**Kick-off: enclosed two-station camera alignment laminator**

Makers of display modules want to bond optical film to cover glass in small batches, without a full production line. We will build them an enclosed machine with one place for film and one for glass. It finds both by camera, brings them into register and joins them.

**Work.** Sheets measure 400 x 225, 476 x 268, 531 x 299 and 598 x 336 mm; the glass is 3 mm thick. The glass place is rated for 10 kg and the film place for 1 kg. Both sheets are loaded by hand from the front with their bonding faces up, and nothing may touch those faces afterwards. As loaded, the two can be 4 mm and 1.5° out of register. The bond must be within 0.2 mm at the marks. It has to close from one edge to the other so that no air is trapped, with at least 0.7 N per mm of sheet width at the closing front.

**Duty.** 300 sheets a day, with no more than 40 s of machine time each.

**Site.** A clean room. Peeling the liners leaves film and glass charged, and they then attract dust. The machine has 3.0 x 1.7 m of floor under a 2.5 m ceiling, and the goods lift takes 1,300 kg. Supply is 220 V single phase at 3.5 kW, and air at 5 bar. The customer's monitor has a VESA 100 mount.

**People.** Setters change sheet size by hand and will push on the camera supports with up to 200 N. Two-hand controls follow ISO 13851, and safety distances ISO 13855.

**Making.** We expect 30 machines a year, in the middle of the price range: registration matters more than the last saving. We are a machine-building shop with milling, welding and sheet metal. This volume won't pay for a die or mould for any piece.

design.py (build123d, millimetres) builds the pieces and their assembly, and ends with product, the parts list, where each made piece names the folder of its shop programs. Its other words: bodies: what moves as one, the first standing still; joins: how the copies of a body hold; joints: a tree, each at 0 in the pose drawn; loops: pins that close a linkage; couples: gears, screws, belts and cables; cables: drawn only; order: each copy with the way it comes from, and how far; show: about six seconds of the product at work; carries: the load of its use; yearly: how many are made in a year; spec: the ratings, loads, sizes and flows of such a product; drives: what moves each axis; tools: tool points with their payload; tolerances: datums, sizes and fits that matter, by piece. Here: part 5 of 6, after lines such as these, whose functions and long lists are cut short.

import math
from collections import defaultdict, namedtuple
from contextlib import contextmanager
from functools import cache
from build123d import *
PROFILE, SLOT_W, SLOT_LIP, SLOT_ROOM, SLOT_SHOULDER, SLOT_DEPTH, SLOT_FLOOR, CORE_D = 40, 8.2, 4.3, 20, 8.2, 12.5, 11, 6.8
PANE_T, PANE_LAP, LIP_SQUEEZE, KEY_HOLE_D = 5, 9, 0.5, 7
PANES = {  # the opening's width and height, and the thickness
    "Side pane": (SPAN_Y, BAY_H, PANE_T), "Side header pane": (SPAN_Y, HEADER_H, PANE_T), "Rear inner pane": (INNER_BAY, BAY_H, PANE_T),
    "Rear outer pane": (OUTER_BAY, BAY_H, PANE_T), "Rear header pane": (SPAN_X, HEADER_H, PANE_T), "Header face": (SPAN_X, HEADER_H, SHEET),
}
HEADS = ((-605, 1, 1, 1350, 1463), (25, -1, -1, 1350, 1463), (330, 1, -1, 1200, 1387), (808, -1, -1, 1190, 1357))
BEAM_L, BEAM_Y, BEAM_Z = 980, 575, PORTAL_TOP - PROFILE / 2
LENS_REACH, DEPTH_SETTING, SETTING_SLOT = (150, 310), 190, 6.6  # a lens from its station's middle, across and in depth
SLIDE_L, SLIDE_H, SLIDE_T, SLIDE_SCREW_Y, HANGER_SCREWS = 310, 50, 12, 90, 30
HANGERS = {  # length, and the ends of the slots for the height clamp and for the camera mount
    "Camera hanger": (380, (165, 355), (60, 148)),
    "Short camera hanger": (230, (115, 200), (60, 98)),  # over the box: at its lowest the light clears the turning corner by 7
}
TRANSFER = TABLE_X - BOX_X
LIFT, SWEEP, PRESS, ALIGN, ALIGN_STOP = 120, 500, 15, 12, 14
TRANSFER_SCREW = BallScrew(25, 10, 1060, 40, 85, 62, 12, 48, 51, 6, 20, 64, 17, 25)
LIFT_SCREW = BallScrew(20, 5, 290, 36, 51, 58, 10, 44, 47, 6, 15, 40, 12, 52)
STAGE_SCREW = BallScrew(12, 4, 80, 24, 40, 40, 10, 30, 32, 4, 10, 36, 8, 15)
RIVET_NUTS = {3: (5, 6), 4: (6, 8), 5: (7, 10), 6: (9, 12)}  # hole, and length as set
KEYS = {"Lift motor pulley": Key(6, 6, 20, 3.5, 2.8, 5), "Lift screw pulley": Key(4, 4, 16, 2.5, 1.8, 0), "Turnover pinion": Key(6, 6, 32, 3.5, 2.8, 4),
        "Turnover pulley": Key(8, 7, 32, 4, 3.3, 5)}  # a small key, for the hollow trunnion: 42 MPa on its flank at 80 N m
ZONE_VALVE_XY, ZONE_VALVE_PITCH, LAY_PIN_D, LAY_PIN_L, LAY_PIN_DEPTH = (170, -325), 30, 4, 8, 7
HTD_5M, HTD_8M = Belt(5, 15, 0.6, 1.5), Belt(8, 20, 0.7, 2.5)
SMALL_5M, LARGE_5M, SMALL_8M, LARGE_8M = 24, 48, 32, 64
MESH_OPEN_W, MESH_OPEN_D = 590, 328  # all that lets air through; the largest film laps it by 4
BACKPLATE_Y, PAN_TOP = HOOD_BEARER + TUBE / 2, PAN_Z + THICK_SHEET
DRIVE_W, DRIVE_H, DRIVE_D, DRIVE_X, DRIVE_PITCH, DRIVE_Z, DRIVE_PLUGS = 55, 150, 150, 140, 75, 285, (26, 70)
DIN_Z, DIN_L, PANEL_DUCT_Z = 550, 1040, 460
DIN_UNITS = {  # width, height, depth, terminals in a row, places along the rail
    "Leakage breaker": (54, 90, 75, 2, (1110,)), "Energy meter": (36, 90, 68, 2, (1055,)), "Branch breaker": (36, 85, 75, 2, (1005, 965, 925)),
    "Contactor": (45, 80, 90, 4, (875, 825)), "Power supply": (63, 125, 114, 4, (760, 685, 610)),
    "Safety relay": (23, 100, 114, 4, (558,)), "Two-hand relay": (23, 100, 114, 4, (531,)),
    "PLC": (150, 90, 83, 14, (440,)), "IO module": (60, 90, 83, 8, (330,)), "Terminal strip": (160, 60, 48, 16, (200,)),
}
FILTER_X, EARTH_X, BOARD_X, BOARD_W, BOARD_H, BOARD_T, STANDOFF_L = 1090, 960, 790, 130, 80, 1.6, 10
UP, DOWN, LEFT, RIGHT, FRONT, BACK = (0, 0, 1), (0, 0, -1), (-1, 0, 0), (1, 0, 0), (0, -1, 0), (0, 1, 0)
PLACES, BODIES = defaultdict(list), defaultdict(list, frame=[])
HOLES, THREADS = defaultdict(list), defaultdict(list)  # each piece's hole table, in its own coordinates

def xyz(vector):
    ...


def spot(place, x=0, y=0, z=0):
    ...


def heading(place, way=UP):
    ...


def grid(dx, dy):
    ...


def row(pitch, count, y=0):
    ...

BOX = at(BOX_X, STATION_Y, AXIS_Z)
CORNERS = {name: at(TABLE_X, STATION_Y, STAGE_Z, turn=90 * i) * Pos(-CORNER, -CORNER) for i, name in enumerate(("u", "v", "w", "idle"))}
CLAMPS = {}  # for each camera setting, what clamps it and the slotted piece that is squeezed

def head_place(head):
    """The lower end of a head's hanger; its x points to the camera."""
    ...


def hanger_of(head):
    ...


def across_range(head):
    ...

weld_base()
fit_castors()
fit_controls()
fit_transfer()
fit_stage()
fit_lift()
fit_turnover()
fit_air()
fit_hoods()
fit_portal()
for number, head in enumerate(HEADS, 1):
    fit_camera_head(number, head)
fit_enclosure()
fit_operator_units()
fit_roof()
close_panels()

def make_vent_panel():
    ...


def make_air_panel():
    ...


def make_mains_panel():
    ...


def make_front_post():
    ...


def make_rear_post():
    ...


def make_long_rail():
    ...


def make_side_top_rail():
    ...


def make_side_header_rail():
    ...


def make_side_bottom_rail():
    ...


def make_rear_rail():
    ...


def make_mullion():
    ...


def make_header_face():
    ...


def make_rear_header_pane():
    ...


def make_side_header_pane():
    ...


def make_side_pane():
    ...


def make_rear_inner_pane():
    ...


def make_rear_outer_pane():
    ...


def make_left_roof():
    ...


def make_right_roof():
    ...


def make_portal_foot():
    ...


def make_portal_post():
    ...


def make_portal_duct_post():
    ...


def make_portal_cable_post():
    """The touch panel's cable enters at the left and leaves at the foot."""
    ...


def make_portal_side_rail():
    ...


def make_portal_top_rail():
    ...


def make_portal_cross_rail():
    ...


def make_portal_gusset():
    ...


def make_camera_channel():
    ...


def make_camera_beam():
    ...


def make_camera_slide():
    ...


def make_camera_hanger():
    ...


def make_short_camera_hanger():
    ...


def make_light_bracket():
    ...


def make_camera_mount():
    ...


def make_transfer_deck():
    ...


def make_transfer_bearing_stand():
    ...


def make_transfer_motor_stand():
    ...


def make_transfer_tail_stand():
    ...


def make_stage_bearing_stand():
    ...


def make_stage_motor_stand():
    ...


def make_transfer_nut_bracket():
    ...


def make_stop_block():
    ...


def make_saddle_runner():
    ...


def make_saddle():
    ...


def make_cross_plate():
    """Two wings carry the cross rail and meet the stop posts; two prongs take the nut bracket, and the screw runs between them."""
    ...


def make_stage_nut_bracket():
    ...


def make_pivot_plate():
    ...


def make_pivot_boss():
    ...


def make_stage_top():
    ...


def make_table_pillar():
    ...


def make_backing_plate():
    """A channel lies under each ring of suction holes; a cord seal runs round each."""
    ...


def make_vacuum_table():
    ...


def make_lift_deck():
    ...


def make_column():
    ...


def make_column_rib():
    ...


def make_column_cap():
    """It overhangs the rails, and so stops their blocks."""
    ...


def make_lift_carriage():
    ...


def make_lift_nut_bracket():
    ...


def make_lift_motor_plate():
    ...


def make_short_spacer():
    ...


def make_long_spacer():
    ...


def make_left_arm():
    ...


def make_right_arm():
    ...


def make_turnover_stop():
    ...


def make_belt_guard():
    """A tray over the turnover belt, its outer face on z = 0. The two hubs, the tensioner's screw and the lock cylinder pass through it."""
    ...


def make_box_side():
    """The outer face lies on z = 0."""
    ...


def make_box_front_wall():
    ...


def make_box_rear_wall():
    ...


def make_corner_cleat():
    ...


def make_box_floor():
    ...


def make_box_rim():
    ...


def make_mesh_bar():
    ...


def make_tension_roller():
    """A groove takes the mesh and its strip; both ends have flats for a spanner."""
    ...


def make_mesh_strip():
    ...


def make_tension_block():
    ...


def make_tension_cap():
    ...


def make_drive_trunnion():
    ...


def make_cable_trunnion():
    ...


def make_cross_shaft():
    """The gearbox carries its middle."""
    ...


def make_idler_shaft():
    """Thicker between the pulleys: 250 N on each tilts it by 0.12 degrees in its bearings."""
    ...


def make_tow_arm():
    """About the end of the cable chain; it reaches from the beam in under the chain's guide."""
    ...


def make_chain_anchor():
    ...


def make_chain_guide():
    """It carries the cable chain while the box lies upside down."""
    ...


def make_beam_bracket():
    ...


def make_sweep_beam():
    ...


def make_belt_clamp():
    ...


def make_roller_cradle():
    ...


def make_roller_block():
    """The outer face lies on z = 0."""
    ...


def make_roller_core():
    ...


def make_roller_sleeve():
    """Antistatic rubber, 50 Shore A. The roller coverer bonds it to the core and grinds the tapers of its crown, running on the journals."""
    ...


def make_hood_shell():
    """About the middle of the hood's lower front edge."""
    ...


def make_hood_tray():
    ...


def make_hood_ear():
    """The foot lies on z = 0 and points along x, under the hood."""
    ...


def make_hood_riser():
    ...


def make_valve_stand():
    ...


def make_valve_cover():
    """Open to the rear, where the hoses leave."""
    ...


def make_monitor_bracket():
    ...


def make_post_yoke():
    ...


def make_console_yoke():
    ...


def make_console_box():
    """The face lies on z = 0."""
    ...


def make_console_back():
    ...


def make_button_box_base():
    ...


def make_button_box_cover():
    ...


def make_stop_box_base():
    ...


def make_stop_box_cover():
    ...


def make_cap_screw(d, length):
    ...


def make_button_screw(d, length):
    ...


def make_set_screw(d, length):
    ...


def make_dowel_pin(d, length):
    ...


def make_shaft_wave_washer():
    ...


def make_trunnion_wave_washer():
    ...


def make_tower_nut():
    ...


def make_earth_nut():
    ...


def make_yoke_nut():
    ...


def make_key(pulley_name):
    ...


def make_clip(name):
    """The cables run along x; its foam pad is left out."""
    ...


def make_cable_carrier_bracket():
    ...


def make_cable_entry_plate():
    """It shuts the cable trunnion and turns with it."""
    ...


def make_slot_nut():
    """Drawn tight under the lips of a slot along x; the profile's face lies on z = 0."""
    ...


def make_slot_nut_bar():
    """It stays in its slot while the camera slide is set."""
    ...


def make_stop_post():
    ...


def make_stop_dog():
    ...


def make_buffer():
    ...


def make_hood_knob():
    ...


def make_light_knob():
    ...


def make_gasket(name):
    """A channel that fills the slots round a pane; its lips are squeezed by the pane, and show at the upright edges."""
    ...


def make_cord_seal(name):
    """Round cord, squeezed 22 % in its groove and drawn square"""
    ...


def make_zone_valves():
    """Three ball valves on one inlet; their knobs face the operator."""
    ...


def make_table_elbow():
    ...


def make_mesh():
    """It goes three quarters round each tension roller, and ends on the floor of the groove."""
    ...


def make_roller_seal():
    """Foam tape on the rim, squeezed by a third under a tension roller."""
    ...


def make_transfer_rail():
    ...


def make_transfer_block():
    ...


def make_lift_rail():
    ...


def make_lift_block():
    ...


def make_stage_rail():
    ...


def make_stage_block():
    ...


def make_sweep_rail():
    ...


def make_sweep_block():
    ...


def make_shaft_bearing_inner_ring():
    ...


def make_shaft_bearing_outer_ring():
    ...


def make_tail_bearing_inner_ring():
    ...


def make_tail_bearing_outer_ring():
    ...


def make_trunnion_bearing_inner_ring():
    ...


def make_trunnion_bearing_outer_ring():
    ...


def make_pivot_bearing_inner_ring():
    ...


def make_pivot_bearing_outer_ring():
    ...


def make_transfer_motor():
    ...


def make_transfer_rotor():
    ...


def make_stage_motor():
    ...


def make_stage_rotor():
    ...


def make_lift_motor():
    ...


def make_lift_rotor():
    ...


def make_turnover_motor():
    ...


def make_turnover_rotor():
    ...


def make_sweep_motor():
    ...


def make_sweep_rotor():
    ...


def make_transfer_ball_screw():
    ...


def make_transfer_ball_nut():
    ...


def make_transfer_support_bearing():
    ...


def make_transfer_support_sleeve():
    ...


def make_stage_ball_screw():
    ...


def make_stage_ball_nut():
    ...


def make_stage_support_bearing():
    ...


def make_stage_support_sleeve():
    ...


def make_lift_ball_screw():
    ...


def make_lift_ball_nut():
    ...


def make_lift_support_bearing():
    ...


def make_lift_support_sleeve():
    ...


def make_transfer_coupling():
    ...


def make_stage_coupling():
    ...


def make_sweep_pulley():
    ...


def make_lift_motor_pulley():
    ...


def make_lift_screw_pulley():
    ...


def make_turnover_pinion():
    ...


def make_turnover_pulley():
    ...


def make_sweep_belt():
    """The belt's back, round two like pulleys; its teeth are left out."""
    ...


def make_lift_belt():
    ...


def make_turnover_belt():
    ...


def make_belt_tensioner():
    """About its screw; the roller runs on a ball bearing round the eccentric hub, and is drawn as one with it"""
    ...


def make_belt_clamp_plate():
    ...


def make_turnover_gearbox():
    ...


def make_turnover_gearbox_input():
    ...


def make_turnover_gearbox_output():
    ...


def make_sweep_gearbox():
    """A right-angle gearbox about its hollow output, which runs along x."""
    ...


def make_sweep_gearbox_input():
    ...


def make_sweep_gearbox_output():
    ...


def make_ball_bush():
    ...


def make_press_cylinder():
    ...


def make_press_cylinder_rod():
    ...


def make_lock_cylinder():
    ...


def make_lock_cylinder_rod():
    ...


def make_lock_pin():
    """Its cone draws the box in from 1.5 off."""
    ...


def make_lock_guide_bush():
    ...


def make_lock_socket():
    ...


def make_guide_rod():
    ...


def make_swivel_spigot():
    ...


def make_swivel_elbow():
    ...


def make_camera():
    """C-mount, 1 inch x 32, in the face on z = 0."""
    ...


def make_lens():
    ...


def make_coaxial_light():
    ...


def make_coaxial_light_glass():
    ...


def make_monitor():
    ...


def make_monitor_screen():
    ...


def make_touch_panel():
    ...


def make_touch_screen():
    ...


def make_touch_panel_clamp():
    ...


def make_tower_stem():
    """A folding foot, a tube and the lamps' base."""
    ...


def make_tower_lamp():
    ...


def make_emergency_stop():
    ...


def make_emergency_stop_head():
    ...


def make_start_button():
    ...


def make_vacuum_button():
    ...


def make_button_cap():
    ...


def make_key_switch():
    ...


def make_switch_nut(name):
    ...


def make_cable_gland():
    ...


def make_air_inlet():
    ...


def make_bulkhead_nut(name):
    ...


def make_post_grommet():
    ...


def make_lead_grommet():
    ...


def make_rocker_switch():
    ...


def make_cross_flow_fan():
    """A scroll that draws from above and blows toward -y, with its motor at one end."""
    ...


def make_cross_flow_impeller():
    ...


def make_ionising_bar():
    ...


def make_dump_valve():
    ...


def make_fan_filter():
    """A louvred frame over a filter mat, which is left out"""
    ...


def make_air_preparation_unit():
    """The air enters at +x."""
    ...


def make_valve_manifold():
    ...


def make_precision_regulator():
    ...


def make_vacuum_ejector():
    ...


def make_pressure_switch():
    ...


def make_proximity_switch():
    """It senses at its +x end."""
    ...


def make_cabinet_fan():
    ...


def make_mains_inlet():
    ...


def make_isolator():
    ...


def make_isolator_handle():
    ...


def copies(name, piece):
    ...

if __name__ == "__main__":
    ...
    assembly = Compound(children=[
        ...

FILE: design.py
        *copies("Transfer deck", make_transfer_deck()),  # Transfer deck
        *copies("Transfer rail", make_transfer_rail()),  # Transfer rail
        *copies("Transfer block", make_transfer_block()),  # Transfer block
        *copies("Transfer ball screw", make_transfer_ball_screw()),  # Transfer ball screw
        *copies("Transfer ball nut", make_transfer_ball_nut()),  # Transfer ball nut
        *copies("Transfer nut bracket", make_transfer_nut_bracket()),  # Transfer nut bracket
        *copies("Transfer bearing stand", make_transfer_bearing_stand()),  # Transfer bearing stand
        *copies("Transfer support bearing", make_transfer_support_bearing()),  # Transfer support bearing
        *copies("Transfer support sleeve", make_transfer_support_sleeve()),  # Transfer support sleeve
        *copies("Transfer coupling", make_transfer_coupling()),  # Transfer coupling
        *copies("Transfer motor stand", make_transfer_motor_stand()),  # Transfer motor stand
        *copies("Transfer motor", make_transfer_motor()),  # Transfer motor
        *copies("Transfer rotor", make_transfer_rotor()),  # Transfer rotor
        *copies("Tail bearing outer ring", make_tail_bearing_outer_ring()),  # Tail bearing outer ring
        *copies("Tail bearing inner ring", make_tail_bearing_inner_ring()),  # Tail bearing inner ring
        *copies("Transfer tail stand", make_transfer_tail_stand()),  # Transfer tail stand
        *copies("Stop block", make_stop_block()),  # Stop block
        *copies("Buffer", make_buffer()),  # Buffer
        *copies("Proximity switch", make_proximity_switch()),  # Proximity switch
        *copies("Cable carrier bracket", make_cable_carrier_bracket()),  # Cable carrier bracket
        *copies("Saddle runner", make_saddle_runner()),  # Saddle runner
        *copies("Saddle", make_saddle()),  # Saddle
        *copies("Stage rail", make_stage_rail()),  # Stage rail
        *copies("Stage block", make_stage_block()),  # Stage block
        *copies("Stop post", make_stop_post()),  # Stop post
        *copies("Cross plate", make_cross_plate()),  # Cross plate
        *copies("Stage ball screw", make_stage_ball_screw()),  # Stage ball screw
        *copies("Stage ball nut", make_stage_ball_nut()),  # Stage ball nut
        *copies("Stage nut bracket", make_stage_nut_bracket()),  # Stage nut bracket
        *copies("Stage bearing stand", make_stage_bearing_stand()),  # Stage bearing stand
        *copies("Stage support bearing", make_stage_support_bearing()),  # Stage support bearing
        *copies("Stage support sleeve", make_stage_support_sleeve()),  # Stage support sleeve
        *copies("Stage coupling", make_stage_coupling()),  # Stage coupling
        *copies("Stage motor stand", make_stage_motor_stand()),  # Stage motor stand
        *copies("Stage motor", make_stage_motor()),  # Stage motor
        *copies("Stage rotor", make_stage_rotor()),  # Stage rotor
        *copies("Pivot plate", make_pivot_plate()),  # Pivot plate
        *copies("Pivot bearing outer ring", make_pivot_bearing_outer_ring()),  # Pivot bearing outer ring
        *copies("Pivot bearing inner ring", make_pivot_bearing_inner_ring()),  # Pivot bearing inner ring
        *copies("Pivot boss", make_pivot_boss()),  # Pivot boss
        *copies("Stage top", make_stage_top()),  # Stage top
        *copies("Table pillar", make_table_pillar()),  # Table pillar
        *copies("Backing plate", make_backing_plate()),  # Backing plate
        *copies("Table elbow", make_table_elbow()),  # Table elbow
        *copies("Zone valves", make_zone_valves()),  # Zone valves
        *copies("Inner zone seal", make_cord_seal("Inner zone seal")),  # Inner zone seal
        *copies("Middle zone seal", make_cord_seal("Middle zone seal")),  # Middle zone seal
        *copies("Cord seal", make_cord_seal("Cord seal")),  # Cord seal
        *copies("Vacuum table", make_vacuum_table()),  # Vacuum table
        *copies("Lay pin", make_dowel_pin(LAY_PIN_D, LAY_PIN_L)),  # Lay pin
        *copies("Lift deck", make_lift_deck()),  # Lift deck
        *copies("Column", make_column()),  # Column
        *copies("Column rib", make_column_rib()),  # Column rib
        *copies("Lift rail", make_lift_rail()),  # Lift rail
        *copies("Lift block", make_lift_block()),  # Lift block
        *copies("Lift support bearing", make_lift_support_bearing()),  # Lift support bearing
        *copies("Lift support sleeve", make_lift_support_sleeve()),  # Lift support sleeve
        *copies("Lift carriage", make_lift_carriage()),  # Lift carriage
        *copies("Loom clip", make_clip("Loom clip")),  # Loom clip
        *copies("Lift ball screw", make_lift_ball_screw()),  # Lift ball screw
        *copies("Lift ball nut", make_lift_ball_nut()),  # Lift ball nut
        *copies("Lift nut bracket", make_lift_nut_bracket()),  # Lift nut bracket
        *copies("Column cap", make_column_cap()),  # Column cap
        *copies("Lift motor plate", make_lift_motor_plate()),  # Lift motor plate
        *copies("Lift motor", make_lift_motor()),  # Lift motor
        *copies("Lift rotor", make_lift_rotor()),  # Lift rotor
        *copies("Lift motor pulley key", make_key("Lift motor pulley")),  # Lift motor pulley key
        *copies("Lift motor pulley", make_lift_motor_pulley()),  # Lift motor pulley
        *copies("Lift screw pulley key", make_key("Lift screw pulley")),  # Lift screw pulley key
        *copies("Lift screw pulley", make_lift_screw_pulley()),  # Lift screw pulley
        *copies("Lift belt", make_lift_belt()),  # Lift belt
        *copies("Short spacer", make_short_spacer()),  # Short spacer
        *copies("Belt tensioner", make_belt_tensioner()),  # Belt tensioner
        *copies("Long spacer", make_long_spacer()),  # Long spacer
        *copies("Box rear wall", make_box_rear_wall()),  # Box rear wall
        *copies("Sweep gearbox", make_sweep_gearbox()),  # Sweep gearbox
        *copies("Sweep gearbox output", make_sweep_gearbox_output()),  # Sweep gearbox output
        *copies("Sweep gearbox input", make_sweep_gearbox_input()),  # Sweep gearbox input
        *copies("Sweep motor", make_sweep_motor()),  # Sweep motor
        *copies("Sweep rotor", make_sweep_rotor()),  # Sweep rotor
        *copies("Cross shaft", make_cross_shaft()),  # Cross shaft
        *copies("Sweep pulley", make_sweep_pulley()),  # Sweep pulley
        *copies("Shaft bearing outer ring", make_shaft_bearing_outer_ring()),  # Shaft bearing outer ring
        *copies("Shaft bearing inner ring", make_shaft_bearing_inner_ring()),  # Shaft bearing inner ring
        *copies("Box side", make_box_side()),  # Box side
        *copies("Sweep rail", make_sweep_rail()),  # Sweep rail
        *copies("Sweep block", make_sweep_block()),  # Sweep block
        *copies("Beam bracket", make_beam_bracket()),  # Beam bracket
        *copies("Lock socket", make_lock_socket()),  # Lock socket
        *copies("Drive trunnion", make_drive_trunnion()),  # Drive trunnion
        *copies("Idler shaft", make_idler_shaft()),  # Idler shaft
        *copies("Sweep belt", make_sweep_belt()),  # Sweep belt
        *copies("Shaft wave washer", make_shaft_wave_washer()),  # Shaft wave washer
        *copies("Cable trunnion", make_cable_trunnion()),  # Cable trunnion
        *copies("Box front wall", make_box_front_wall()),  # Box front wall
        *copies("Corner cleat", make_corner_cleat()),  # Corner cleat
        *copies("Sweep beam", make_sweep_beam()),  # Sweep beam
        *copies("Press cylinder", make_press_cylinder()),  # Press cylinder
        *copies("Press cylinder rod", make_press_cylinder_rod()),  # Press cylinder rod
        *copies("Ball bush", make_ball_bush()),  # Ball bush
        *copies("Tow arm", make_tow_arm()),  # Tow arm
        *copies("Guide rod", make_guide_rod()),  # Guide rod
        *copies("Roller cradle", make_roller_cradle()),  # Roller cradle
        *copies("Roller core", make_roller_core()),  # Roller core
        *copies("Roller sleeve", make_roller_sleeve()),  # Roller sleeve
        *copies("Roller block", make_roller_block()),  # Roller block
        *copies("Belt clamp", make_belt_clamp()),  # Belt clamp
        *copies("Belt clamp plate", make_belt_clamp_plate()),  # Belt clamp plate
        *copies("Box rim", make_box_rim()),  # Box rim
        *copies("Mesh bar", make_mesh_bar()),  # Mesh bar
        *copies("Tension block", make_tension_block()),  # Tension block
        *copies("Roller seal", make_roller_seal()),  # Roller seal
        *copies("Tension roller", make_tension_roller()),  # Tension roller
        *copies("Mesh", make_mesh()),  # Mesh
        *copies("Mesh strip", make_mesh_strip()),  # Mesh strip
        *copies("Tension cap", make_tension_cap()),  # Tension cap
        *copies("Box floor", make_box_floor()),  # Box floor
        *copies("Chain anchor", make_chain_anchor()),  # Chain anchor
        *copies("Chain guide", make_chain_guide()),  # Chain guide
        *copies("Floor clip", make_clip("Floor clip")),  # Floor clip
        *copies("Stop dog", make_stop_dog()),  # Stop dog
        *copies("Trunnion bearing outer ring", make_trunnion_bearing_outer_ring()),  # Trunnion bearing outer ring
        *copies("Trunnion bearing inner ring", make_trunnion_bearing_inner_ring()),  # Trunnion bearing inner ring
        *copies("Left arm", make_left_arm()),  # Left arm
        *copies("Turnover stop", make_turnover_stop()),  # Turnover stop
        *copies("Right arm", make_right_arm()),  # Right arm
        *copies("Trunnion wave washer", make_trunnion_wave_washer()),  # Trunnion wave washer
        *copies("Turnover gearbox", make_turnover_gearbox()),  # Turnover gearbox
        *copies("Turnover gearbox output", make_turnover_gearbox_output()),  # Turnover gearbox output
        *copies("Turnover gearbox input", make_turnover_gearbox_input()),  # Turnover gearbox input
        *copies("Turnover motor", make_turnover_motor()),  # Turnover motor
        *copies("Turnover rotor", make_turnover_rotor()),  # Turnover rotor
        *copies("Turnover pinion key", make_key("Turnover pinion")),  # Turnover pinion key
        *copies("Turnover pinion", make_turnover_pinion()),  # Turnover pinion
        *copies("Turnover pulley key", make_key("Turnover pulley")),  # Turnover pulley key
        *copies("Turnover pulley", make_turnover_pulley()),  # Turnover pulley
        *copies("Turnover belt", make_turnover_belt()),  # Turnover belt
        *copies("Lock guide bush", make_lock_guide_bush()),  # Lock guide bush
        *copies("Lock cylinder", make_lock_cylinder()),  # Lock cylinder
        *copies("Lock cylinder rod", make_lock_cylinder_rod()),  # Lock cylinder rod
        *copies("Lock pin", make_lock_pin()),  # Lock pin
        *copies("Belt guard", make_belt_guard()),  # Belt guard
        *copies("Cable entry plate", make_cable_entry_plate()),  # Cable entry plate
        *copies("Swivel elbow", make_swivel_elbow()),  # Swivel elbow
        *copies("Swivel spigot", make_swivel_spigot()),  # Swivel spigot
        *copies("Valve stand", make_valve_stand()),  # Valve stand
        *copies("Dump valve", make_dump_valve()),  # Dump valve
        *copies("Valve manifold", make_valve_manifold()),  # Valve manifold
        *copies("Precision regulator", make_precision_regulator()),  # Precision regulator
        *copies("Vacuum ejector", make_vacuum_ejector()),  # Vacuum ejector
        *copies("Pressure switch", make_pressure_switch()),  # Pressure switch
        *copies("Valve cover", make_valve_cover()),  # Valve cover
        *copies("Hood riser", make_hood_riser()),  # Hood riser
        *copies("Hood ear", make_hood_ear()),  # Hood ear
        *copies("Hood tray", make_hood_tray()),  # Hood tray
        *copies("Lead grommet", make_lead_grommet()),  # Lead grommet
        *copies("Cross-flow fan", make_cross_flow_fan()),  # Cross-flow fan
        *copies("Cross-flow impeller", make_cross_flow_impeller()),  # Cross-flow impeller
        *copies("Ionising bar", make_ionising_bar()),  # Ionising bar
        *copies("Hood shell", make_hood_shell()),  # Hood shell
        *copies("Rocker switch", make_rocker_switch()),  # Rocker switch
        *copies("Hood knob", make_hood_knob()),  # Hood knob
        *copies("Portal foot", make_portal_foot()),  # Portal foot
        *copies("Portal cable post", make_portal_cable_post()),  # Portal cable post
        *copies("Portal duct post", make_portal_duct_post()),  # Portal duct post
        *copies("Portal side rail", make_portal_side_rail()),  # Portal side rail
        *copies("Portal top rail", make_portal_top_rail()),  # Portal top rail
        *copies("Portal gusset", make_portal_gusset()),  # Portal gusset
        *copies("Portal post", make_portal_post()),  # Portal post
        *copies("Portal cross rail", make_portal_cross_rail()),  # Portal cross rail
        *copies("Camera channel", make_camera_channel()),  # Camera channel
        *copies("Camera beam", make_camera_beam()),  # Camera beam
        *copies("Slot nut", make_slot_nut()),  # Slot nut
        *copies("Slot nut bar", make_slot_nut_bar()),  # Slot nut bar
        *copies("Camera slide", make_camera_slide()),  # Camera slide
        *copies("Short camera hanger", make_short_camera_hanger()),  # Short camera hanger
        *copies("Light bracket", make_light_bracket()),  # Light bracket
        *copies("Light knob", make_light_knob()),  # Light knob
        *copies("Coaxial light", make_coaxial_light()),  # Coaxial light
        *copies("Coaxial light glass", make_coaxial_light_glass()),  # Coaxial light glass
        *copies("Camera mount", make_camera_mount()),  # Camera mount
        *copies("Camera", make_camera()),  # Camera
        *copies("Lens", make_lens()),  # Lens
        *copies("Camera hanger", make_camera_hanger()),  # Camera hanger
        *copies("Front post", make_front_post()),  # Front post
        *copies("Rear post", make_rear_post()),  # Rear post
        *copies("Side bottom rail", make_side_bottom_rail()),  # Side bottom rail
        *copies("Side pane", make_side_pane()),  # Side pane
        *copies("Side pane gasket", make_gasket("Side pane")),  # Side pane gasket
        *copies("Side header rail", make_side_header_rail()),  # Side header rail
        *copies("Side header pane", make_side_header_pane()),  # Side header pane
        *copies("Side header pane gasket", make_gasket("Side header pane")),  # Side header pane gasket
        *copies("Side top rail", make_side_top_rail()),  # Side top rail
        *copies("Rear rail", make_rear_rail()),  # Rear rail
        *copies("Mullion", make_mullion()),  # Mullion
        *copies("Rear inner pane", make_rear_inner_pane()),  # Rear inner pane
        *copies("Rear inner pane gasket", make_gasket("Rear inner pane")),  # Rear inner pane gasket
        *copies("Rear outer pane", make_rear_outer_pane()),  # Rear outer pane
        *copies("Rear outer pane gasket", make_gasket("Rear outer pane")),  # Rear outer pane gasket
        *copies("Rear header pane", make_rear_header_pane()),  # Rear header pane
        *copies("Rear header pane gasket", make_gasket("Rear header pane")),  # Rear header pane gasket
        *copies("Long rail", make_long_rail()),  # Long rail
        *copies("Header face", make_header_face()),  # Header face
        *copies("Header face gasket", make_gasket("Header face")),  # Header face gasket
        *copies("Monitor bracket", make_monitor_bracket()),  # Monitor bracket
        *copies("Monitor", make_monitor()),  # Monitor
        *copies("Monitor screen", make_monitor_screen()),  # Monitor screen
        *copies("Post yoke", make_post_yoke()),  # Post yoke
        *copies("Console box", make_console_box()),  # Console box
        *copies("Console yoke", make_console_yoke()),  # Console yoke
        *copies("Cable gland", make_cable_gland()),  # Cable gland
        *copies("Cable gland nut", make_bulkhead_nut("Cable gland nut")),  # Cable gland nut
        *copies("Touch panel", make_touch_panel()),  # Touch panel
        *copies("Touch screen", make_touch_screen()),  # Touch screen
        *copies("Touch panel clamp", make_touch_panel_clamp()),  # Touch panel clamp
        *copies("Key switch", make_key_switch()),  # Key switch
        *copies("Key switch nut", make_switch_nut("Key switch nut")),  # Key switch nut
        *copies("Console back", make_console_back()),  # Console back
        *copies("Yoke nut", make_yoke_nut()),  # Yoke nut
        *copies("Post grommet", make_post_grommet()),  # Post grommet
        *copies("Button box base", make_button_box_base()),  # Button box base
        *copies("Button box cover", make_button_box_cover()),  # Button box cover
        *copies("Start button", make_start_button()),  # Start button
        *copies("Start button cap", make_button_cap()),  # Start button cap
        *copies("Start button nut", make_switch_nut("Start button nut")),  # Start button nut
        *copies("Vacuum button", make_vacuum_button()),  # Vacuum button
        *copies("Vacuum button cap", make_button_cap()),  # Vacuum button cap
        *copies("Vacuum button nut", make_switch_nut("Vacuum button nut")),  # Vacuum button nut
        *copies("Emergency stop", make_emergency_stop()),  # Emergency stop
        *copies("Emergency stop head", make_emergency_stop_head()),  # Emergency stop head
        *copies("Emergency stop nut", make_switch_nut("Emergency stop nut")),  # Emergency stop nut
        *copies("Stop box base", make_stop_box_base()),  # Stop box base
        *copies("Stop box cover", make_stop_box_cover()),  # Stop box cover
        *copies("Left roof", make_left_roof()),  # Left roof
        *copies("Tower stem", make_tower_stem()),  # Tower stem
        *copies("Tower green lamp", make_tower_lamp()),  # Tower green lamp
        *copies("Tower amber lamp", make_tower_lamp()),  # Tower amber lamp
        *copies("Tower red lamp", make_tower_lamp()),  # Tower red lamp
        *copies("Tower nut", make_tower_nut()),  # Tower nut
        *copies("Right roof", make_right_roof()),  # Right roof
        *copies("Vent panel", make_vent_panel()),  # Vent panel
        *copies("Air panel", make_air_panel()),  # Air panel
        *copies("Air inlet", make_air_inlet()),  # Air inlet
        *copies("Air inlet nut", make_bulkhead_nut("Air inlet nut")),  # Air inlet nut
        *copies("Air preparation unit", make_air_preparation_unit()),  # Air preparation unit
        *copies("Mains panel", make_mains_panel()),  # Mains panel
        *copies("Cabinet fan", make_cabinet_fan()),  # Cabinet fan
        *copies("Fan filter", make_fan_filter()),  # Fan filter
        *copies("Mains inlet", make_mains_inlet()),  # Mains inlet
        *copies("Earth nut", make_earth_nut()),  # Earth nut
        *copies("Isolator", make_isolator()),  # Isolator
        *copies("Isolator handle", make_isolator_handle()),  # Isolator handle
        *copies("Button screw M3x10", make_button_screw(3, 10)),  # Button screw M3x10
        *copies("Button screw M4x6", make_button_screw(4, 6)),  # Button screw M4x6
        *copies("Button screw M4x8", make_button_screw(4, 8)),  # Button screw M4x8
        *copies("Button screw M4x10", make_button_screw(4, 10)),  # Button screw M4x10
        *copies("Button screw M4x16", make_button_screw(4, 16)),  # Button screw M4x16
        *copies("Button screw M4x20", make_button_screw(4, 20)),  # Button screw M4x20
        *copies("Button screw M4x25", make_button_screw(4, 25)),  # Button screw M4x25
        *copies("Button screw M5x10", make_button_screw(5, 10)),  # Button screw M5x10
        *copies("Button screw M5x12", make_button_screw(5, 12)),  # Button screw M5x12
        *copies("Button screw M5x16", make_button_screw(5, 16)),  # Button screw M5x16
        *copies("Button screw M5x20", make_button_screw(5, 20)),  # Button screw M5x20
        *copies("Button screw M6x10", make_button_screw(6, 10)),  # Button screw M6x10
        *copies("Button screw M6x12", make_button_screw(6, 12)),  # Button screw M6x12
        *copies("Button screw M6x16", make_button_screw(6, 16)),  # Button screw M6x16
        *copies("Button screw M6x35", make_button_screw(6, 35)),  # Button screw M6x35
        *copies("Button screw M6x50", make_button_screw(6, 50)),  # Button screw M6x50
        *copies("Button screw M8x12", make_button_screw(8, 12)),  # Button screw M8x12
        *copies("Button screw M8x20", make_button_screw(8, 20)),  # Button screw M8x20
        *copies("Button screw M8x25", make_button_screw(8, 25)),  # Button screw M8x25
        *copies("Cap screw M3x6", make_cap_screw(3, 6)),  # Cap screw M3x6
        *copies("Cap screw M3x16", make_cap_screw(3, 16)),  # Cap screw M3x16
        *copies("Cap screw M3x25", make_cap_screw(3, 25)),  # Cap screw M3x25
        *copies("Cap screw M3x30", make_cap_screw(3, 30)),  # Cap screw M3x30
        *copies("Cap screw M4x8", make_cap_screw(4, 8)),  # Cap screw M4x8
        *copies("Cap screw M4x12", make_cap_screw(4, 12)),  # Cap screw M4x12
        *copies("Cap screw M4x16", make_cap_screw(4, 16)),  # Cap screw M4x16
        *copies("Cap screw M4x20", make_cap_screw(4, 20)),  # Cap screw M4x20
        *copies("Cap screw M4x25", make_cap_screw(4, 25)),  # Cap screw M4x25
        *copies("Cap screw M4x30", make_cap_screw(4, 30)),  # Cap screw M4x30
        *copies("Cap screw M4x60", make_cap_screw(4, 60)),  # Cap screw M4x60
        *copies("Cap screw M5x10", make_cap_screw(5, 10)),  # Cap screw M5x10
        *copies("Cap screw M5x12", make_cap_screw(5, 12)),  # Cap screw M5x12
        *copies("Cap screw M5x16", make_cap_screw(5, 16)),  # Cap screw M5x16
        *copies("Cap screw M5x20", make_cap_screw(5, 20)),  # Cap screw M5x20
        *copies("Cap screw M5x25", make_cap_screw(5, 25)),  # Cap screw M5x25
        *copies("Cap screw M5x30", make_cap_screw(5, 30)),  # Cap screw M5x30
        *copies("Cap screw M6x16", make_cap_screw(6, 16)),  # Cap screw M6x16
        *copies("Cap screw M6x20", make_cap_screw(6, 20)),  # Cap screw M6x20
        *copies("Cap screw M6x25", make_cap_screw(6, 25)),  # Cap screw M6x25
        *copies("Cap screw M6x30", make_cap_screw(6, 30)),  # Cap screw M6x30
        *copies("Cap screw M6x70", make_cap_screw(6, 70)),  # Cap screw M6x70
        *copies("Cap screw M8x12", make_cap_screw(8, 12)),  # Cap screw M8x12
        *copies("Cap screw M8x20", make_cap_screw(8, 20)),  # Cap screw M8x20
        *copies("Cap screw M8x25", make_cap_screw(8, 25)),  # Cap screw M8x25
        *copies("Cap screw M8x30", make_cap_screw(8, 30)),  # Cap screw M8x30
        *copies("Cap screw M8x35", make_cap_screw(8, 35)),  # Cap screw M8x35
        *copies("Cap screw M8x40", make_cap_screw(8, 40)),  # Cap screw M8x40
        *copies("Cap screw M8x55", make_cap_screw(8, 55)),  # Cap screw M8x55
        *copies("Cap screw M8x75", make_cap_screw(8, 75)),  # Cap screw M8x75
        *copies("Dowel pin 6x12", make_dowel_pin(6, 12)),  # Dowel pin 6x12
        *copies("Dowel pin 8x40", make_dowel_pin(8, 40)),  # Dowel pin 8x40
        *copies("Set screw M5x6", make_set_screw(5, 6)),  # Set screw M5x6
    ])

# ------------------------------------------------------------------ Product

S235, DC01, DX51D, AL6061, AL6063 = "mild steel S235", "steel DC01", "galvanised steel DX51D", "aluminium 6061-T6", "aluminium 6063-T6"
GREY, WHITE, BLACK, AMBER = "#b4c6d0 paint", "#eef2f6 paint", "#15161c paint", "#c9b27c plastic"

MADE = {  # by material and finish
    (S235, GREY): ["Long tube", "Bottom side tube", "Sill tube", "Side top tube", "Floor tube", "Base post", "Cross tube",
                   "Left bearer", "Right bearer", "Lift bearer", "Hood bearer", "Hood post", "Hood beam", "Castor plate", "Panel tab",
                   "Deck pad", "Portal pad", "Transfer deck", "Lift deck", "Post yoke", "Console yoke", "Monitor bracket"],
    (DC01, GREY): ["Vent panel", "Air panel", "Mains panel", "Header face", "Left roof", "Right roof", "Console box", "Console back",
                   "Button box base", "Button box cover", "Stop box base", "Stop box cover"],
    (S235, WHITE): ["Portal foot", "Portal post", "Portal duct post", "Portal cable post", "Portal side rail", "Portal top rail", "Portal cross rail",
                    "Portal gusset", "Camera channel", "Hood ear"],
    (DC01, WHITE): ["Hood shell", "Hood tray", "Valve cover"],
    (S235, BLACK): ["Valve stand"],
    (DC01, BLACK): ["Belt guard"],
    ("stainless steel 304", "stainless steel"): ["Mesh strip"],
    (DX51D, "zinc steel"): ["Left floor pan", "Right floor pan", "Backplate", "Switchgear cover", "Chain guide"],
    (AL6063, "aluminium"): ["Front post", "Rear post", "Long rail", "Side top rail", "Side header rail", "Side bottom rail", "Rear rail", "Mullion", "Camera beam"],
    (AL6061, "aluminium"): ["Transfer bearing stand", "Transfer motor stand", "Transfer tail stand", "Transfer nut bracket", "Stop block", "Saddle runner",
                            "Saddle", "Stage bearing stand", "Stage motor stand", "Stage nut bracket", "Cross plate", "Pivot plate", "Pivot boss",
                            "Stage top", "Table pillar", "Backing plate", "Vacuum table", "Column", "Column rib", "Column cap", "Lift carriage",
                            "Lift nut bracket", "Lift motor plate", "Left arm", "Right arm", "Box side", "Box floor", "Box rim", "Mesh bar",
                            "Tension roller", "Tension block", "Beam bracket", "Sweep beam", "Belt clamp", "Roller cradle", "Roller block",
                            "Corner cleat", "Short spacer", "Long spacer", "Hood riser", "Camera slide", "Tension cap", "Turnover stop",
                            "Tow arm", "Chain anchor"],
    (AL6061, "black anodised"): ["Box front wall", "Box rear wall", "Camera hanger", "Short camera hanger", "Camera mount", "Light bracket"],
    ("steel C45", "blackened steel"): ["Drive trunnion", "Cable trunnion", "Cross shaft", "Idler shaft", "Roller core"],
    ("rubber NBR", "black rubber"): ["Roller sleeve"],
    ("acrylic", AMBER): ["Side pane", "Side header pane", "Rear inner pane", "Rear outer pane", "Rear header pane"],
    ("FR4", "green plastic"): ["Light board"],
}

STEEL, DARK_STEEL, ZINC_STEEL = ("bearing steel", "ground steel"), ("steel", "black steel"), ("steel", "zinc steel")
ALLOY, DARK_ALLOY, BRASS, RUBBER = ("aluminium", "aluminium"), ("aluminium", "#1c1d22 paint"), ("brass", "brass"), ("rubber", "black rubber")
DARK, PALE, SCREEN = ("PC-ABS V0", "black plastic"), ("PC-ABS V0", "#c4c8cc plastic"), ("glass", "#e9f0ee plastic")

UNITS = {  # as sold: each part's name, material and finish, and grams
    "swivel castor 75 x 44, low build, 300 kg": [("Castor top", DARK_STEEL, 380), ("Castor fork", DARK_STEEL, 340), ("Castor wheel", ("PA6", "black plastic"), 210)],
    "levelling foot M16 x 80, base 90": [("Levelling foot", ("steel", "grey steel"), 700)],
    "T-slot hammer nut M6 for slot 8": [("Slot nut", ZINC_STEEL, 4.6)],
    "T-slot nut bar 200 for slot 8, 2 x M6": [("Slot nut bar", ZINC_STEEL, 130)],
    "hexagon standoff M6 x 35, male and female": [("Stop post", ZINC_STEEL, 65)],
    "hexagon stop pin 17 x 20, stud M6": [("Stop dog", ZINC_STEEL, 41)],
    "hexagon standoff M3 x 10, male and female": [("Board standoff", BRASS, 2)],
    "urethane buffer 20 x 15, stud M6": [("Buffer", RUBBER, 12)],
    "rubber buffer mount 20 x 15 M5, stud and tapped hole": [("Rubber mount", RUBBER, 14)],
    "star knob 32, stud M5 x 10": [("Hood knob", ("PA6", "white plastic"), 12)],
    "thumb screw 18, M5 x 16": [("Light knob", ("PA6", "black plastic"), 5)],
    "NBR sealing cord 4 mm, joined to a ring": [("Cord seal", ("rubber NBR", "black rubber"), 34)],
    "NBR sealing cord 4 mm, joined to a ring 1505 long": [("Middle zone seal", ("rubber NBR", "black rubber"), 23)],
    "NBR sealing cord 4 mm, joined to a ring 1065 long": [("Inner zone seal", ("rubber NBR", "black rubber"), 17)],
    "manifold of three vacuum ball valves, push-in for 10 mm tube": [("Zone valves", ALLOY, 190)],
    "self-adhesive foam tape 10 x 1.5": [("Roller seal", ("foam", "black rubber"), 1.5)],
    "wave spring washer for a 28 mm bearing seat, free height 2.5, 60 N": [("Shaft wave washer", ("spring steel", "black steel"), 0.7)],
    "wave spring washer for an 80 mm bearing seat, free height 4, 350 N": [("Trunnion wave washer", ("spring steel", "black steel"), 5)],
    "push-in elbow M12 for 10 mm tube": [("Table elbow", BRASS, 40)],
    f"polyester screen mesh, 670 wide, emulsion-coated round a window {MESH_OPEN_W} by {MESH_OPEN_D}": [("Mesh", ("PET", "#a9b8ee plastic"), 90)],

    "profile rail and carriage 25, standard, 1440 long, 26.5 kN": [("Transfer rail", STEEL, 4620), ("Transfer block", STEEL, 510)],
    "profile rail and carriage 25, standard, 420 long, 26.5 kN": [("Lift rail", STEEL, 1350), ("Lift block", STEEL, 510)],
    "profile rail and carriage 15, standard, 150 long, 11.4 kN": [("Stage rail", STEEL, 218), ("Stage block", STEEL, 180)],
    "profile rail and carriage 15, standard, 580 long, 11.4 kN": [("Sweep rail", STEEL, 840), ("Sweep block", STEEL, 180)],
    "sealed ball bearing 6010, 50 x 80 x 16": [("Trunnion bearing outer ring", STEEL, 170), ("Trunnion bearing inner ring", STEEL, 90)],
    "crossed roller bearing RU42, 20 x 70 x 12, 8.35 kN": [("Pivot bearing outer ring", STEEL, 200), ("Pivot bearing inner ring", STEEL, 90)],
    "AC servo motor 750 W 220 V, 2.39 N m, 3000 rpm, 17 bit absolute encoder": [("Transfer motor", DARK_ALLOY, 1900), ("Transfer rotor", STEEL, 800)],
    "AC servo motor 750 W 220 V, 2.39 N m, 3000 rpm, 17 bit absolute encoder, brake 3.2 N m": [("Lift motor", DARK_ALLOY, 2500), ("Lift rotor", STEEL, 900)],
    "AC servo motor 400 W 220 V, 1.27 N m, 3000 rpm, 17 bit absolute encoder, brake 1.3 N m": [("Sweep motor", DARK_ALLOY, 1350), ("Sweep rotor", STEEL, 450)],
    "AC servo motor 400 W 220 V, 1.27 N m, 3000 rpm, 17 bit absolute encoder, brake 1.5 N m": [("Turnover motor", DARK_ALLOY, 1350), ("Turnover rotor", STEEL, 450)],
    "AC servo motor 200 W 220 V, 0.64 N m, 3000 rpm, 17 bit absolute encoder": [("Stage motor", DARK_ALLOY, 700), ("Stage rotor", STEEL, 300)],
    "ball screw and nut 25 x 10, thread 1060 long, 29 kN": [("Transfer ball screw", STEEL, 4000), ("Transfer ball nut", STEEL, 570)],
    "ball screw and nut 20 x 5, thread 290 long, 15.2 kN": [("Lift ball screw", STEEL, 770), ("Lift ball nut", STEEL, 330)],
    "ball screw and nut 12 x 4, thread 80 long, 8.8 kN": [("Stage ball screw", STEEL, 95), ("Stage ball nut", STEEL, 130)],
    "ball screw support FK20, paired angular contact bearings": [("Transfer support bearing", DARK_STEEL, 1000), ("Transfer support sleeve", STEEL, 180)],
    "ball screw support FK15, paired angular contact bearings": [("Lift support bearing", DARK_STEEL, 340), ("Lift support sleeve", STEEL, 80)],
    "ball screw support FK10, paired angular contact bearings": [("Stage support bearing", DARK_STEEL, 190), ("Stage support sleeve", STEEL, 50)],
    "disc coupling 44 with clamping hubs, 17 and 19": [("Transfer coupling", ALLOY, 160)],
    "disc coupling 34 with clamping hubs, 8 and 14": [("Stage coupling", ALLOY, 65)],
    "timing pulley HTD 5M, 24 teeth, 15 mm belt, bore 18": [("Sweep pulley", ALLOY, 55)],
    "double timing pulley HTD 5M, 24 teeth, 15 mm belts, bore 19 with keyway": [("Lift motor pulley", ALLOY, 95)],
    "timing pulley HTD 5M, 48 teeth, 15 mm belt, bore 12 with keyway": [("Lift screw pulley", ALLOY, 235)],
    "timing pulley HTD 8M, 32 teeth, 20 mm belt, bore 20 with keyway": [("Turnover pinion", DARK_STEEL, 890)],
    "timing pulley HTD 8M, 64 teeth, 20 mm belt, bore 48 with keyway": [("Turnover pulley", DARK_ALLOY, 1200)],
    "timing belt HTD 5M, 15 wide, open-ended, 1340 long": [("Sweep belt", RUBBER, 80)],
    "timing belt HTD 5M, 15 wide, endless, 610 long": [("Lift belt", RUBBER, 36)],
    "timing belt HTD 8M, 20 wide, endless, 1304 long": [("Turnover belt", RUBBER, 150)],
    "eccentric belt tensioner 52 x 22 on a ball bearing, throw 8, for an M8 screw": [("Belt tensioner", ZINC_STEEL, 290)],
    "toothed clamp plate for HTD 5M, 15 mm belt, with slots": [("Belt clamp plate", ALLOY, 15)],
    "planetary gearbox 90, 40:1, 110 N m": [("Turnover gearbox", ALLOY, 2200), ("Turnover gearbox output", STEEL, 900), ("Turnover gearbox input", STEEL, 140)],
    "right-angle planetary gearbox 60, 5:1, hollow shaft 18 with clamping rings": [("Sweep gearbox", ALLOY, 1400), ("Sweep gearbox output", STEEL, 340), ("Sweep gearbox input", STEEL, 170)],
    "compact air cylinder 25 x 15 with reed switches": [("Press cylinder", ALLOY, 160), ("Press cylinder rod", ("stainless steel", "stainless steel"), 45)],
    "compact air cylinder 25 x 15 with reed switches, through holes": [("Lock cylinder", DARK_ALLOY, 160), ("Lock cylinder rod", ("stainless steel", "stainless steel"), 45)],
    "hardened locating pin 12 x 40, cone end, stud M6": [("Lock pin", STEEL, 36)],
    "hardened guide bush 12 x 22 x 40": [("Lock guide bush", STEEL, 84)],
    "hardened locating bush 12 x 18 x 15, closed end": [("Lock socket", STEEL, 18)],
    "split cable entry plate 70 with sealing inserts, M36 x 1.5": [("Cable entry plate", ("PA6", "black plastic"), 30)],
    "cable saddle clip 30 x 40 with a foam pad": [("Loom clip", ("PA6", "#c4c8cc plastic"), 7)],
    "cable saddle clip 20 x 12 with a foam pad": [("Floor clip", ("PA6", "#c4c8cc plastic"), 4)],
    "cable carrier end bracket with strain relief": [("Cable carrier bracket", ("PA6", "black plastic"), 50)],
    "low-pressure vacuum relief valve DN 40 on a tee, G 1 1/2, set to 15 mbar": [("Vacuum relief valve", ALLOY, 480)],
    "direct-acting solenoid vacuum valve 3/2, 24 V 18 W, G 1 1/2 to 32 mm hose": [("Suction valve", ALLOY, 1300)],
    "exhaust filter and silencer G 1 1/2, class H13": [("Exhaust filter", ZINC_STEEL, 450)],
    "frequency inverter 220 V 750 W, with motor overload protection": [("Blower inverter", DARK, 900)],
    "linear ball bush 12 x 21 x 30, flanged, 410 N": [("Ball bush", STEEL, 75)],
    "hardened shaft 12 h6 x 90, one end tapped M6": [("Guide rod", STEEL, 78)],
    "vacuum swivel elbow M36 x 1.5 for 32 mm hose": [("Swivel elbow", DARK_ALLOY, 140), ("Swivel spigot", ALLOY, 25)],
    "GigE camera 5 MP, 29 x 29, C-mount, PoE 3 W": [("Camera", DARK_ALLOY, 65)],
    "macro lens 50 mm, C-mount": [("Lens", DARK_ALLOY, 140)],
    "coaxial LED light 24 V 8 W": [("Coaxial light", ("aluminium", "#39414f paint"), 650), ("Coaxial light glass", ("glass", "clear"), 18)],
    "monitor 25 inch, 24 V 25 W, VESA 100": [("Monitor", DARK, 2900), ("Monitor screen", SCREEN, 600)],
    "touch panel 7 inch, 24 V 8 W": [("Touch panel", DARK, 500), ("Touch screen", SCREEN, 50)],
    "clamping strap for a 7 inch panel": [("Touch panel clamp", DARK, 40)],
    "signal tower 50, three LED tiers, 24 V 4 W": [("Tower stem", ("aluminium", "#8f9a98 paint"), 260), ("Tower green lamp", ("PC", "#35a85c plastic"), 45),
                                                   ("Tower amber lamp", ("PC", "#c07a1c plastic"), 45), ("Tower red lamp", ("PC", "#b02622 plastic"), 45)],
    "emergency stop button 22 mm, twist release, 2 NC": [("Emergency stop", PALE, 42), ("Emergency stop head", ("PA6", "#b0203c plastic"), 9), ("Emergency stop nut", PALE, 4)],
    "mushroom push button 22 mm, green, 1 NO and 1 NC": [("Start button", DARK, 35), ("Start button cap", ("PA6", "#1f7f78 plastic"), 6), ("Start button nut", PALE, 4)],
    "mushroom push button 22 mm, yellow, 1 NO": [("Vacuum button", DARK, 35), ("Vacuum button cap", ("PA6", "#d8b060 plastic"), 6), ("Vacuum button nut", PALE, 4)],
    "panel key switch 22 mm, 2 positions, 1 NO": [("Key switch", DARK, 55), ("Key switch nut", PALE, 4)],
    "cable gland M20": [("Cable gland", ("PA6", "black plastic"), 10), ("Cable gland nut", ("PA6", "black plastic"), 2)],
    "bulkhead push-in union M20 for 10 mm tube": [("Air inlet", BRASS, 55), ("Air inlet nut", BRASS, 8)],
    "rubber grommet for a 24 mm hole": [("Post grommet", RUBBER, 3)],
    "rubber grommet for a 12 mm hole": [("Lead grommet", RUBBER, 1)],
    "snap-in rocker switch 28 x 10, 6 A": [("Rocker switch", ("PA6", "black plastic"), 5)],
    "cross-flow fan 60 x 330, 24 V 12 W": [("Cross-flow fan", DARK, 750), ("Cross-flow impeller", DARK_ALLOY, 170)],
    "ionising bar 770 with its high-voltage pack, 24 V 5 W": [("Ionising bar", DARK, 380)],
    "slotted wiring duct 40 x 40": [("Wiring duct", ("PVC", "#b9c6dc plastic"), 290)],
    "DIN rail 35 x 7.5": [("DIN rail", ZINC_STEEL, 350)],
    "leakage circuit breaker 2 pole C32, 30 mA": [("Leakage breaker", PALE, 330)],
    "energy meter 220 V 40 A": [("Energy meter", PALE, 150)],
    "circuit breaker 2 pole, C6 to C25": [("Branch breaker", PALE, 210)],
    "contactor 32 A, coil 24 V": [("Contactor", DARK, 480)],
    "DIN rail power supply 220 V to 24 V 240 W": [("Power supply", ALLOY, 1000)],
    "two-channel safety relay 24 V": [("Safety relay", ("PC-ABS V0", "yellow plastic"), 180)],
    "two-hand control relay 24 V, ISO 13851 type III C": [("Two-hand relay", ("PC-ABS V0", "yellow plastic"), 200)],
    "PLC with EtherCAT master and analogue channels, 24 V": [("PLC", DARK, 600)],
    "32 point input and output module, 24 V": [("IO module", DARK, 250)],
    "DIN rail terminals, 16 ways": [("Terminal strip", PALE, 300)],
    "servo drive 220 V, to 750 W, with safe torque off and braking resistor": [("Servo drive", DARK, 1200)],
    "mains filter 250 V 40 A": [("Mains filter", ZINC_STEEL, 750)],
    "crimped earth lug M6, 6 mm2": [("Earth tag", BRASS, 2)],
    "earth terminal bar, 8 ways": [("Earth bar", BRASS, 140)],
    "industrial computer with four PoE camera ports, 24 V 120 W": [("Vision computer", DARK_ALLOY, 8000)],
    "side-channel blower 220 V three-phase 750 W, 145 m3/h, G 1 1/2": [("Blower", DARK_ALLOY, 15000)],
    "air filter and regulator G 1/4 with gauge and lockable venting shut-off valve": [("Air preparation unit", ALLOY, 850)],
    "safety exhaust and soft-start valve 3/2, G 1/4, 24 V 3 W, monitored": [("Dump valve", ALLOY, 480)],
    "manifold with four solenoid valves 5/2, 24 V": [("Valve manifold", ALLOY, 750)],
    "electro-pneumatic precision regulator G 1/8, 24 V 3 W, set by 0 to 10 V": [("Precision regulator", ALLOY, 200)],
    "vacuum ejector with blow-off": [("Vacuum ejector", ALLOY, 180)],
    "digital pressure and vacuum switch 24 V with analogue output": [("Pressure switch", DARK, 45)],
    "inductive proximity switch 18 x 18, 24 V, 5 mm": [("Proximity switch", ("PBT", "blue plastic"), 25)],
    "axial fan 120 x 120 x 38, 24 V 6 W": [("Cabinet fan", DARK, 260)],
    "fan filter 120 with a G3 mat": [("Fan filter", PALE, 60)],
    "locking mains inlet socket 250 V 32 A, 2 poles and earth": [("Mains inlet", DARK, 70)],
    "mains isolator switch 2 pole 40 A": [("Isolator", DARK, 220), ("Isolator handle", ("PA6", "red plastic"), 45)],
}
for name, (width, height, t) in PANES.items():
    length = round(2 * (width + height) + 8 * SLOT_DEPTH)
    UNITS[f"EPDM edge channel for slot 8 and a {t} mm panel, {length} long"] = [(f"{name} gasket", RUBBER if t == PANE_T else ("rubber", "#b4c6d0 plastic"), length // 15)]
for d, (hole, length) in RIVET_NUTS.items():
    UNITS[f"blind rivet nut M{d}, countersunk head, steel"] = [(f"Rivet nut M{d}", ZINC_STEEL, round(0.0062 * (hole**2 - d**2) * length, 1))]
for name, key in KEYS.items():
    UNITS[f"parallel key DIN6885 A {key.w} x {key.h} x {key.length}, steel C45"] = [(f"{name} key", ("steel C45", "bright steel"), round(0.0074 * key.w * key.h * key.length, 1))]
STANDARD = {"Foot nut": "ISO4032 M16", "Tower nut": "ISO4032 M12", "Earth nut": "ISO4032 M6", "Yoke nut": "ISO7040 M6", "Clinch nut": "CLINCH M5",
            "Lay pin": f"ISO2338 {LAY_PIN_D}x{LAY_PIN_L}",
            "Shaft bearing outer ring": "BEARING 6001", "Shaft bearing inner ring": "BEARING 6001",
            "Tail bearing outer ring": "BEARING 6004", "Tail bearing inner ring": "BEARING 6004"}
SCREW_STANDARDS = {"Cap screw": "ISO4762", "Button screw": "ISO7380", "Set screw": "ISO4026", "Dowel pin": "ISO2338"}

PIECES = {name: {"folder": name.lower().replace(" ", "_"), "material": material, "finish": finish} for (material, finish), names in MADE.items() for name in names}
for sold_as, parts in UNITS.items():
    PIECES.update({name: {"bought": sold_as, "material": material, "finish": finish, "grams": grams} for name, (material, finish), grams in parts})
for name, entry in PIECES.items():
    if THREADS[name]:
        entry["threads"] = THREADS[name]
for name in ("Mesh", "Sweep belt", "Lift belt", "Turnover belt"):
    PIECES[name]["flexible"] = True
PIECES.update({name: {"bought": standard} for name, standard in STANDARD.items()})
for name in PLACES:
    kind, _, size = name.rpartition(" ")
    if kind in SCREW_STANDARDS:
        PIECES[name] = {"bought": f"{SCREW_STANDARDS[kind]} {size}"}


def place_of(copy):
    name, _, number = copy.rpartition("-")
    return PLACES[name][int(number) - 1]


def slide(name, on, moves, copy, axis, low, high, **more):
    return {"name": name, "type": "slide", "on": on, "moves": moves, "at": spot(place_of(copy)), "axis": list(axis), "range": [low, high], **more}


def hinge(name, on, copy, moves=None, axis=None, **more):
    """A hinge about the z axis of a copy."""
    return {"name": name, "type": "hinge", "on": on, "moves": moves or name, "at": spot(place_of(copy)), "axis": list(axis or heading(place_of(copy))), **more}


def screw_couple(spindle, joint, name, number, screw):
    return {"follows": spindle, "drive": joint, "ratio": -360 / screw.lead, "between": [f"{name} ball screw-{number}", f"{name} ball nut-{number}"], "unit": True}


def drive(joint, name, number, rated, peak, speed, **more):
    return {"joint": joint, "by": [f"{name} motor-{number}", f"{name} rotor-{number}"], "rated": rated, "peak": peak, "speed": speed, **more}


# The PLC interlocks the axes. The box turns only with the lift up, the table home and the lock pin back; the table runs only
# with the lift up; the roller presses only with the pin in. "after" says a part of this
JOINTS = [
    slide("transfer", "frame", "saddle", "Saddle-1", LEFT, 0, TRANSFER, after={"lift": LIFT}),
    hinge("transfer screw", "frame", "Transfer ball screw-1"),
    slide("lift", "frame", "fork", "Lift carriage-1", UP, 0, LIFT),
    hinge("lift screw left", "frame", "Lift ball screw-1"),
    hinge("lift screw right", "frame", "Lift ball screw-2"),
    hinge("lift rotor", "frame", "Lift motor pulley-1"),
    {"name": "turnover", "type": "hinge", "on": "fork", "moves": "box", "at": spot(BOX), "axis": list(LEFT), "range": [0, 180], "after": {"lift": LIFT}},
    hinge("turnover pinion", "fork", "Turnover gearbox output-1"),
    hinge("turnover rotor", "fork", "Turnover rotor-1"),
    slide("lock", "fork", "lock pin", "Lock pin-1", RIGHT, 0, PRESS),
    slide("sweep", "box", "sweep carriage", "Sweep beam-1", BACK, 0, SWEEP),
    hinge("drive shaft", "box", "Cross shaft-1"),
    hinge("idler shaft", "box", "Idler shaft-1"),
    hinge("sweep rotor", "box", "Sweep rotor-1"),
    slide("press", "sweep carriage", "cradle", "Roller cradle-1", UP, 0, PRESS),
    hinge("roller", "cradle", "Roller core-1"),  # it runs free, rolled by the mesh
]
COUPLES = [
    screw_couple("transfer screw", "transfer", "Transfer", 1, TRANSFER_SCREW),
    screw_couple("lift screw left", "lift", "Lift", 1, LIFT_SCREW),
    screw_couple("lift screw right", "lift", "Lift", 2, LIFT_SCREW),  # the motor turns it by Lift belt-2, as it does the left one
    {"follows": "lift rotor", "drive": "lift screw left", "between": ["Lift motor pulley-1", "Lift screw pulley-1"], "belt": "Lift belt-1"},
    {"follows": "turnover pinion", "drive": "turnover", "between": ["Turnover pinion-1", "Turnover pulley-1"], "belt": "Turnover belt-1"},
    {"follows": "turnover rotor", "drive": "turnover pinion", "ratio": 40, "between": ["Turnover gearbox input-1", "Turnover gearbox output-1"], "unit": True},
    # The clamp is no wheel: it grips the straight run of each belt, and moves 120 mm for a turn of the shaft
    {"follows": "drive shaft", "drive": "sweep", "ratio": -360 / (SMALL_5M * HTD_5M.pitch), "between": ["Sweep pulley-1", "Belt clamp-1"], "belt": "Sweep belt-1"},
    {"follows": "idler shaft", "drive": "drive shaft", "between": ["Sweep pulley-4", "Sweep pulley-2"], "belt": "Sweep belt-2"},
    {"follows": "sweep rotor", "drive": "drive shaft", "ratio": 5, "between": ["Sweep gearbox input-1", "Sweep gearbox output-1"], "unit": True},
]
# Ratings count 90 % for the gearing. The drives of lift and turnover, and the sweep's peak, are limited to what their belts and stops bear.
DRIVES = [
    drive("transfer", "Transfer", 1, 1350, 4000, 300),
    drive("lift", "Lift", 1, 2500, 4000, 50, brake=True),
    drive("turnover", "Turnover", 1, 70, 80, 90, brake=True),
    drive("sweep", "Sweep", 1, 290, 500, 200, brake=True),
    {"joint": "press", "by": ["Press cylinder-1", "Press cylinder rod-1"], "rated": 490, "peak": 590, "speed": 50},  # both cylinders together, at 5 and 6 bar
    {"joint": "lock", "by": ["Lock cylinder-1", "Lock cylinder rod-1"], "rated": 205, "peak": 245, "speed": 50},
]
LOOPS = []
for number, (name, corner) in enumerate(CORNERS.items(), 1):
    one_drive, all_drives = ALIGN_STOP + 1, 3 * ALIGN_STOP + 1  # what an undriven slide follows, with 1 for the arc of the table's turn
    lower, upper = all_drives if name == "idle" else ALIGN, all_drives if name == "u" else one_drive
    JOINTS.append(slide(f"align {name}", "saddle", f"slide {name}", f"Cross plate-{number}", heading(corner, LEFT), -lower, lower))
    JOINTS.append(slide(f"cross {name}", f"slide {name}", f"pivot {name}", f"Pivot plate-{number}", heading(corner, BACK), -upper, upper))
    if name == "u":
        JOINTS.append(hinge("table turn", "pivot u", "Pivot boss-1", "table"))
    else:
        LOOPS.append({"between": ["table", f"pivot {name}"], "at": spot(place_of(f"Pivot boss-{number}")), "axis": list(UP)})
    if name != "idle":
        JOINTS.append(hinge(f"screw {name}", "saddle", f"Stage ball screw-{number}"))
        COUPLES.append(screw_couple(f"screw {name}", f"align {name}", "Stage", number, STAGE_SCREW))
        DRIVES.append(drive(f"align {name}", "Stage", number, 900, 2500, 20))
for number, head in enumerate(HEADS, 1):
    beam, carrier, hanger = (f"camera {part} {number}" for part in ("beam", "slide", "head"))
    clamp_z = BEAM_Z - head_place(head).position.Z
    lowest, highest = HANGERS[hanger_of(head)][1]
    settings = [("across", "frame", beam, "Camera beam", RIGHT, *across_range(head)), ("depth", beam, carrier, "Camera slide", BACK, -DEPTH_SETTING, DEPTH_SETTING),
                ("height", carrier, hanger, "Light bracket", UP, clamp_z + HANGER_SCREWS / 2 - highest, clamp_z - HANGER_SCREWS / 2 - lowest)]
    for setting, on, moves, piece, axis, low, high in settings:
        clamp_screws, slotted = CLAMPS[number, setting]
        JOINTS.append(slide(f"camera {number} {setting}", on, moves, f"{piece}-{number}", axis, low, high, holds_by=[clamp_screws[0], slotted]))


# ------------------------------------------------------------------ Cables and hoses

# Rails
#   220 V, 16 A in use: 32 A inlet, isolator, C32 leakage breaker, meter, filter, three branch breakers.
#   Earth: from the inlet to the bar on the backplate, and from there to base, mains panel, supplies and drives; motors by their cables.
#   C25 branch: drive contactor, seven servo drives. C10 branch: blower contactor, inverter, blower. C6 branch: three supplies.
#   24 V 10 A, control: PLC, IO module, both safety relays, touch panel, switches, valves, regulator, tower and cabinet fans; 4.2 A in all.
#   24 V 10 A, vision: computer with four PoE cameras, and monitor; 6 A.
#   24 V 10 A, loads: light board, two hoods and three motor brakes; 5.8 A.
# Drivers and inputs
#   Each motor has its servo drive, an orange power cable (4 x 1 mm2 for 14 A peak, with a pair for the brake, which the
#   drive switches) and a green encoder cable. EtherCAT runs from the PLC through the drives.
#   The three emergency stops lie in series in a two-channel loop from the safety relay and back. It drops the drive contactor, all drives'
#   safe torque off and the dump valve, which vents the press and lock cylinders. The brakes close; the film's suction stays on.
#   The front is open. Each start button, 1,095 from the other, has both contacts on the two-hand relay, whose outputs lie in series
#   with the safety relay's on the safe torque off of lift, turnover and transfer: these run only while both buttons are held.
#   Proximity switches and vacuum buttons go to the PLC's inputs; valves, reed and pressure switches, tower, blower contactor and light board
#   to the IO module. The light board switches the four lights. The PLC sets the roller's regulator and the blower's inverter by
#   0 to 10 V; both are set, and the three pressures read, on the touch panel.

CABLES = []
FLOOR_RUN, RISER_Y, CHAIN_TURN_X, BOX_CHAIN_TURN_Y = PAN_TOP + 9, 912, -150, -275
BROWN, BLUE, RED, EARTH, ORANGE, GREEN, SHEATH, TUBING = (f"{colour} plastic" for colour in ("brown", "blue", "red", "#9cc030", "orange", "green", "black", "#c4d4ee"))


def go(**moves):
    """Runs along one axis after the other."""
    return moves


def cable(d, finish, *route, bend=None):
    """Straight runs with rounded corners. A body's name in the route lets the cable hang free from there to that body."""
    runs, here = [("frame", [])], None
    for item in route:
        if isinstance(item, str):
            runs.append((item, []))
            continue
        for move in item.items() if isinstance(item, dict) else [item]:
            point = Vector(*[move[1] if axis == move[0] else value for axis, value in zip("xyz", here)]) if isinstance(item, dict) else Vector(*move)
            if here is None or (point - here).length > 0.5:
                runs[-1][1].append(here := point)
    through = []
    for body, points in runs:
        for i, (a, b) in enumerate(zip(points, points[1:])):
            way, corner = (b - a).normalized(), min(bend or 4 * d, 0.48 * (b - a).length)
            through += [[body, xyz(a + way * corner * (i > 0)), xyz(way)], [body, xyz(b - way * corner * (i < len(points) - 2)), xyz(way)]]
    CABLES.append({"d": d, "finish": finish, "through": through})


def lane(pitch=7):
    """Cables that share a way lie side by side."""
    return pitch * (len(CABLES) % 5 - 2)


def reach(copy, point, way, order, straight=14):
    """The last runs, axis by axis, to a socket that faces one way on a copy."""
    outer = Vector(spot(place_of(copy), *point)) + Vector(heading(place_of(copy), way)) * straight
    return [{axis: getattr(outer, axis.upper()) for axis in order}, spot(place_of(copy), *point)]


def terminal(copy, way, side=-1):
    """A terminal of a unit on the DIN rail, in its upper or lower row."""
    width, height, depth, ways, _ = DIN_UNITS[copy.rpartition("-")[0]]
    return spot(place_of(copy), *row(width / ways, ways, side * (height / 2 - 7))[way], depth - 14)


def drive_plug(number, plug):
    return spot(place_of(f"Servo drive-{number}"), *grid(*DRIVE_PLUGS)[("motor", "mains", "encoder", "bus").index(plug)], DRIVE_D + 10)


def board_plug(point):
    return spot(place_of("Light board-1"), *point, BOARD_T)


def earth_way(way):
    return spot(place_of("Earth bar-1"), 0, row(13, 8)[way][0], 12)


def to_duct(start):
    (x, y, z), duct_z = start, PANEL_DUCT_Z + lane(6)
    out = max(y + 28, BACKPLATE_Y + 72)
    return [start, (x, out, z), (x, out, duct_z), (x, BACKPLATE_Y + 14 + 6 * (len(CABLES) // 5 % 4), duct_z)]


def patch(d, finish, start, end):
    cable(d, finish, *to_duct(start), *to_duct(end)[::-1])
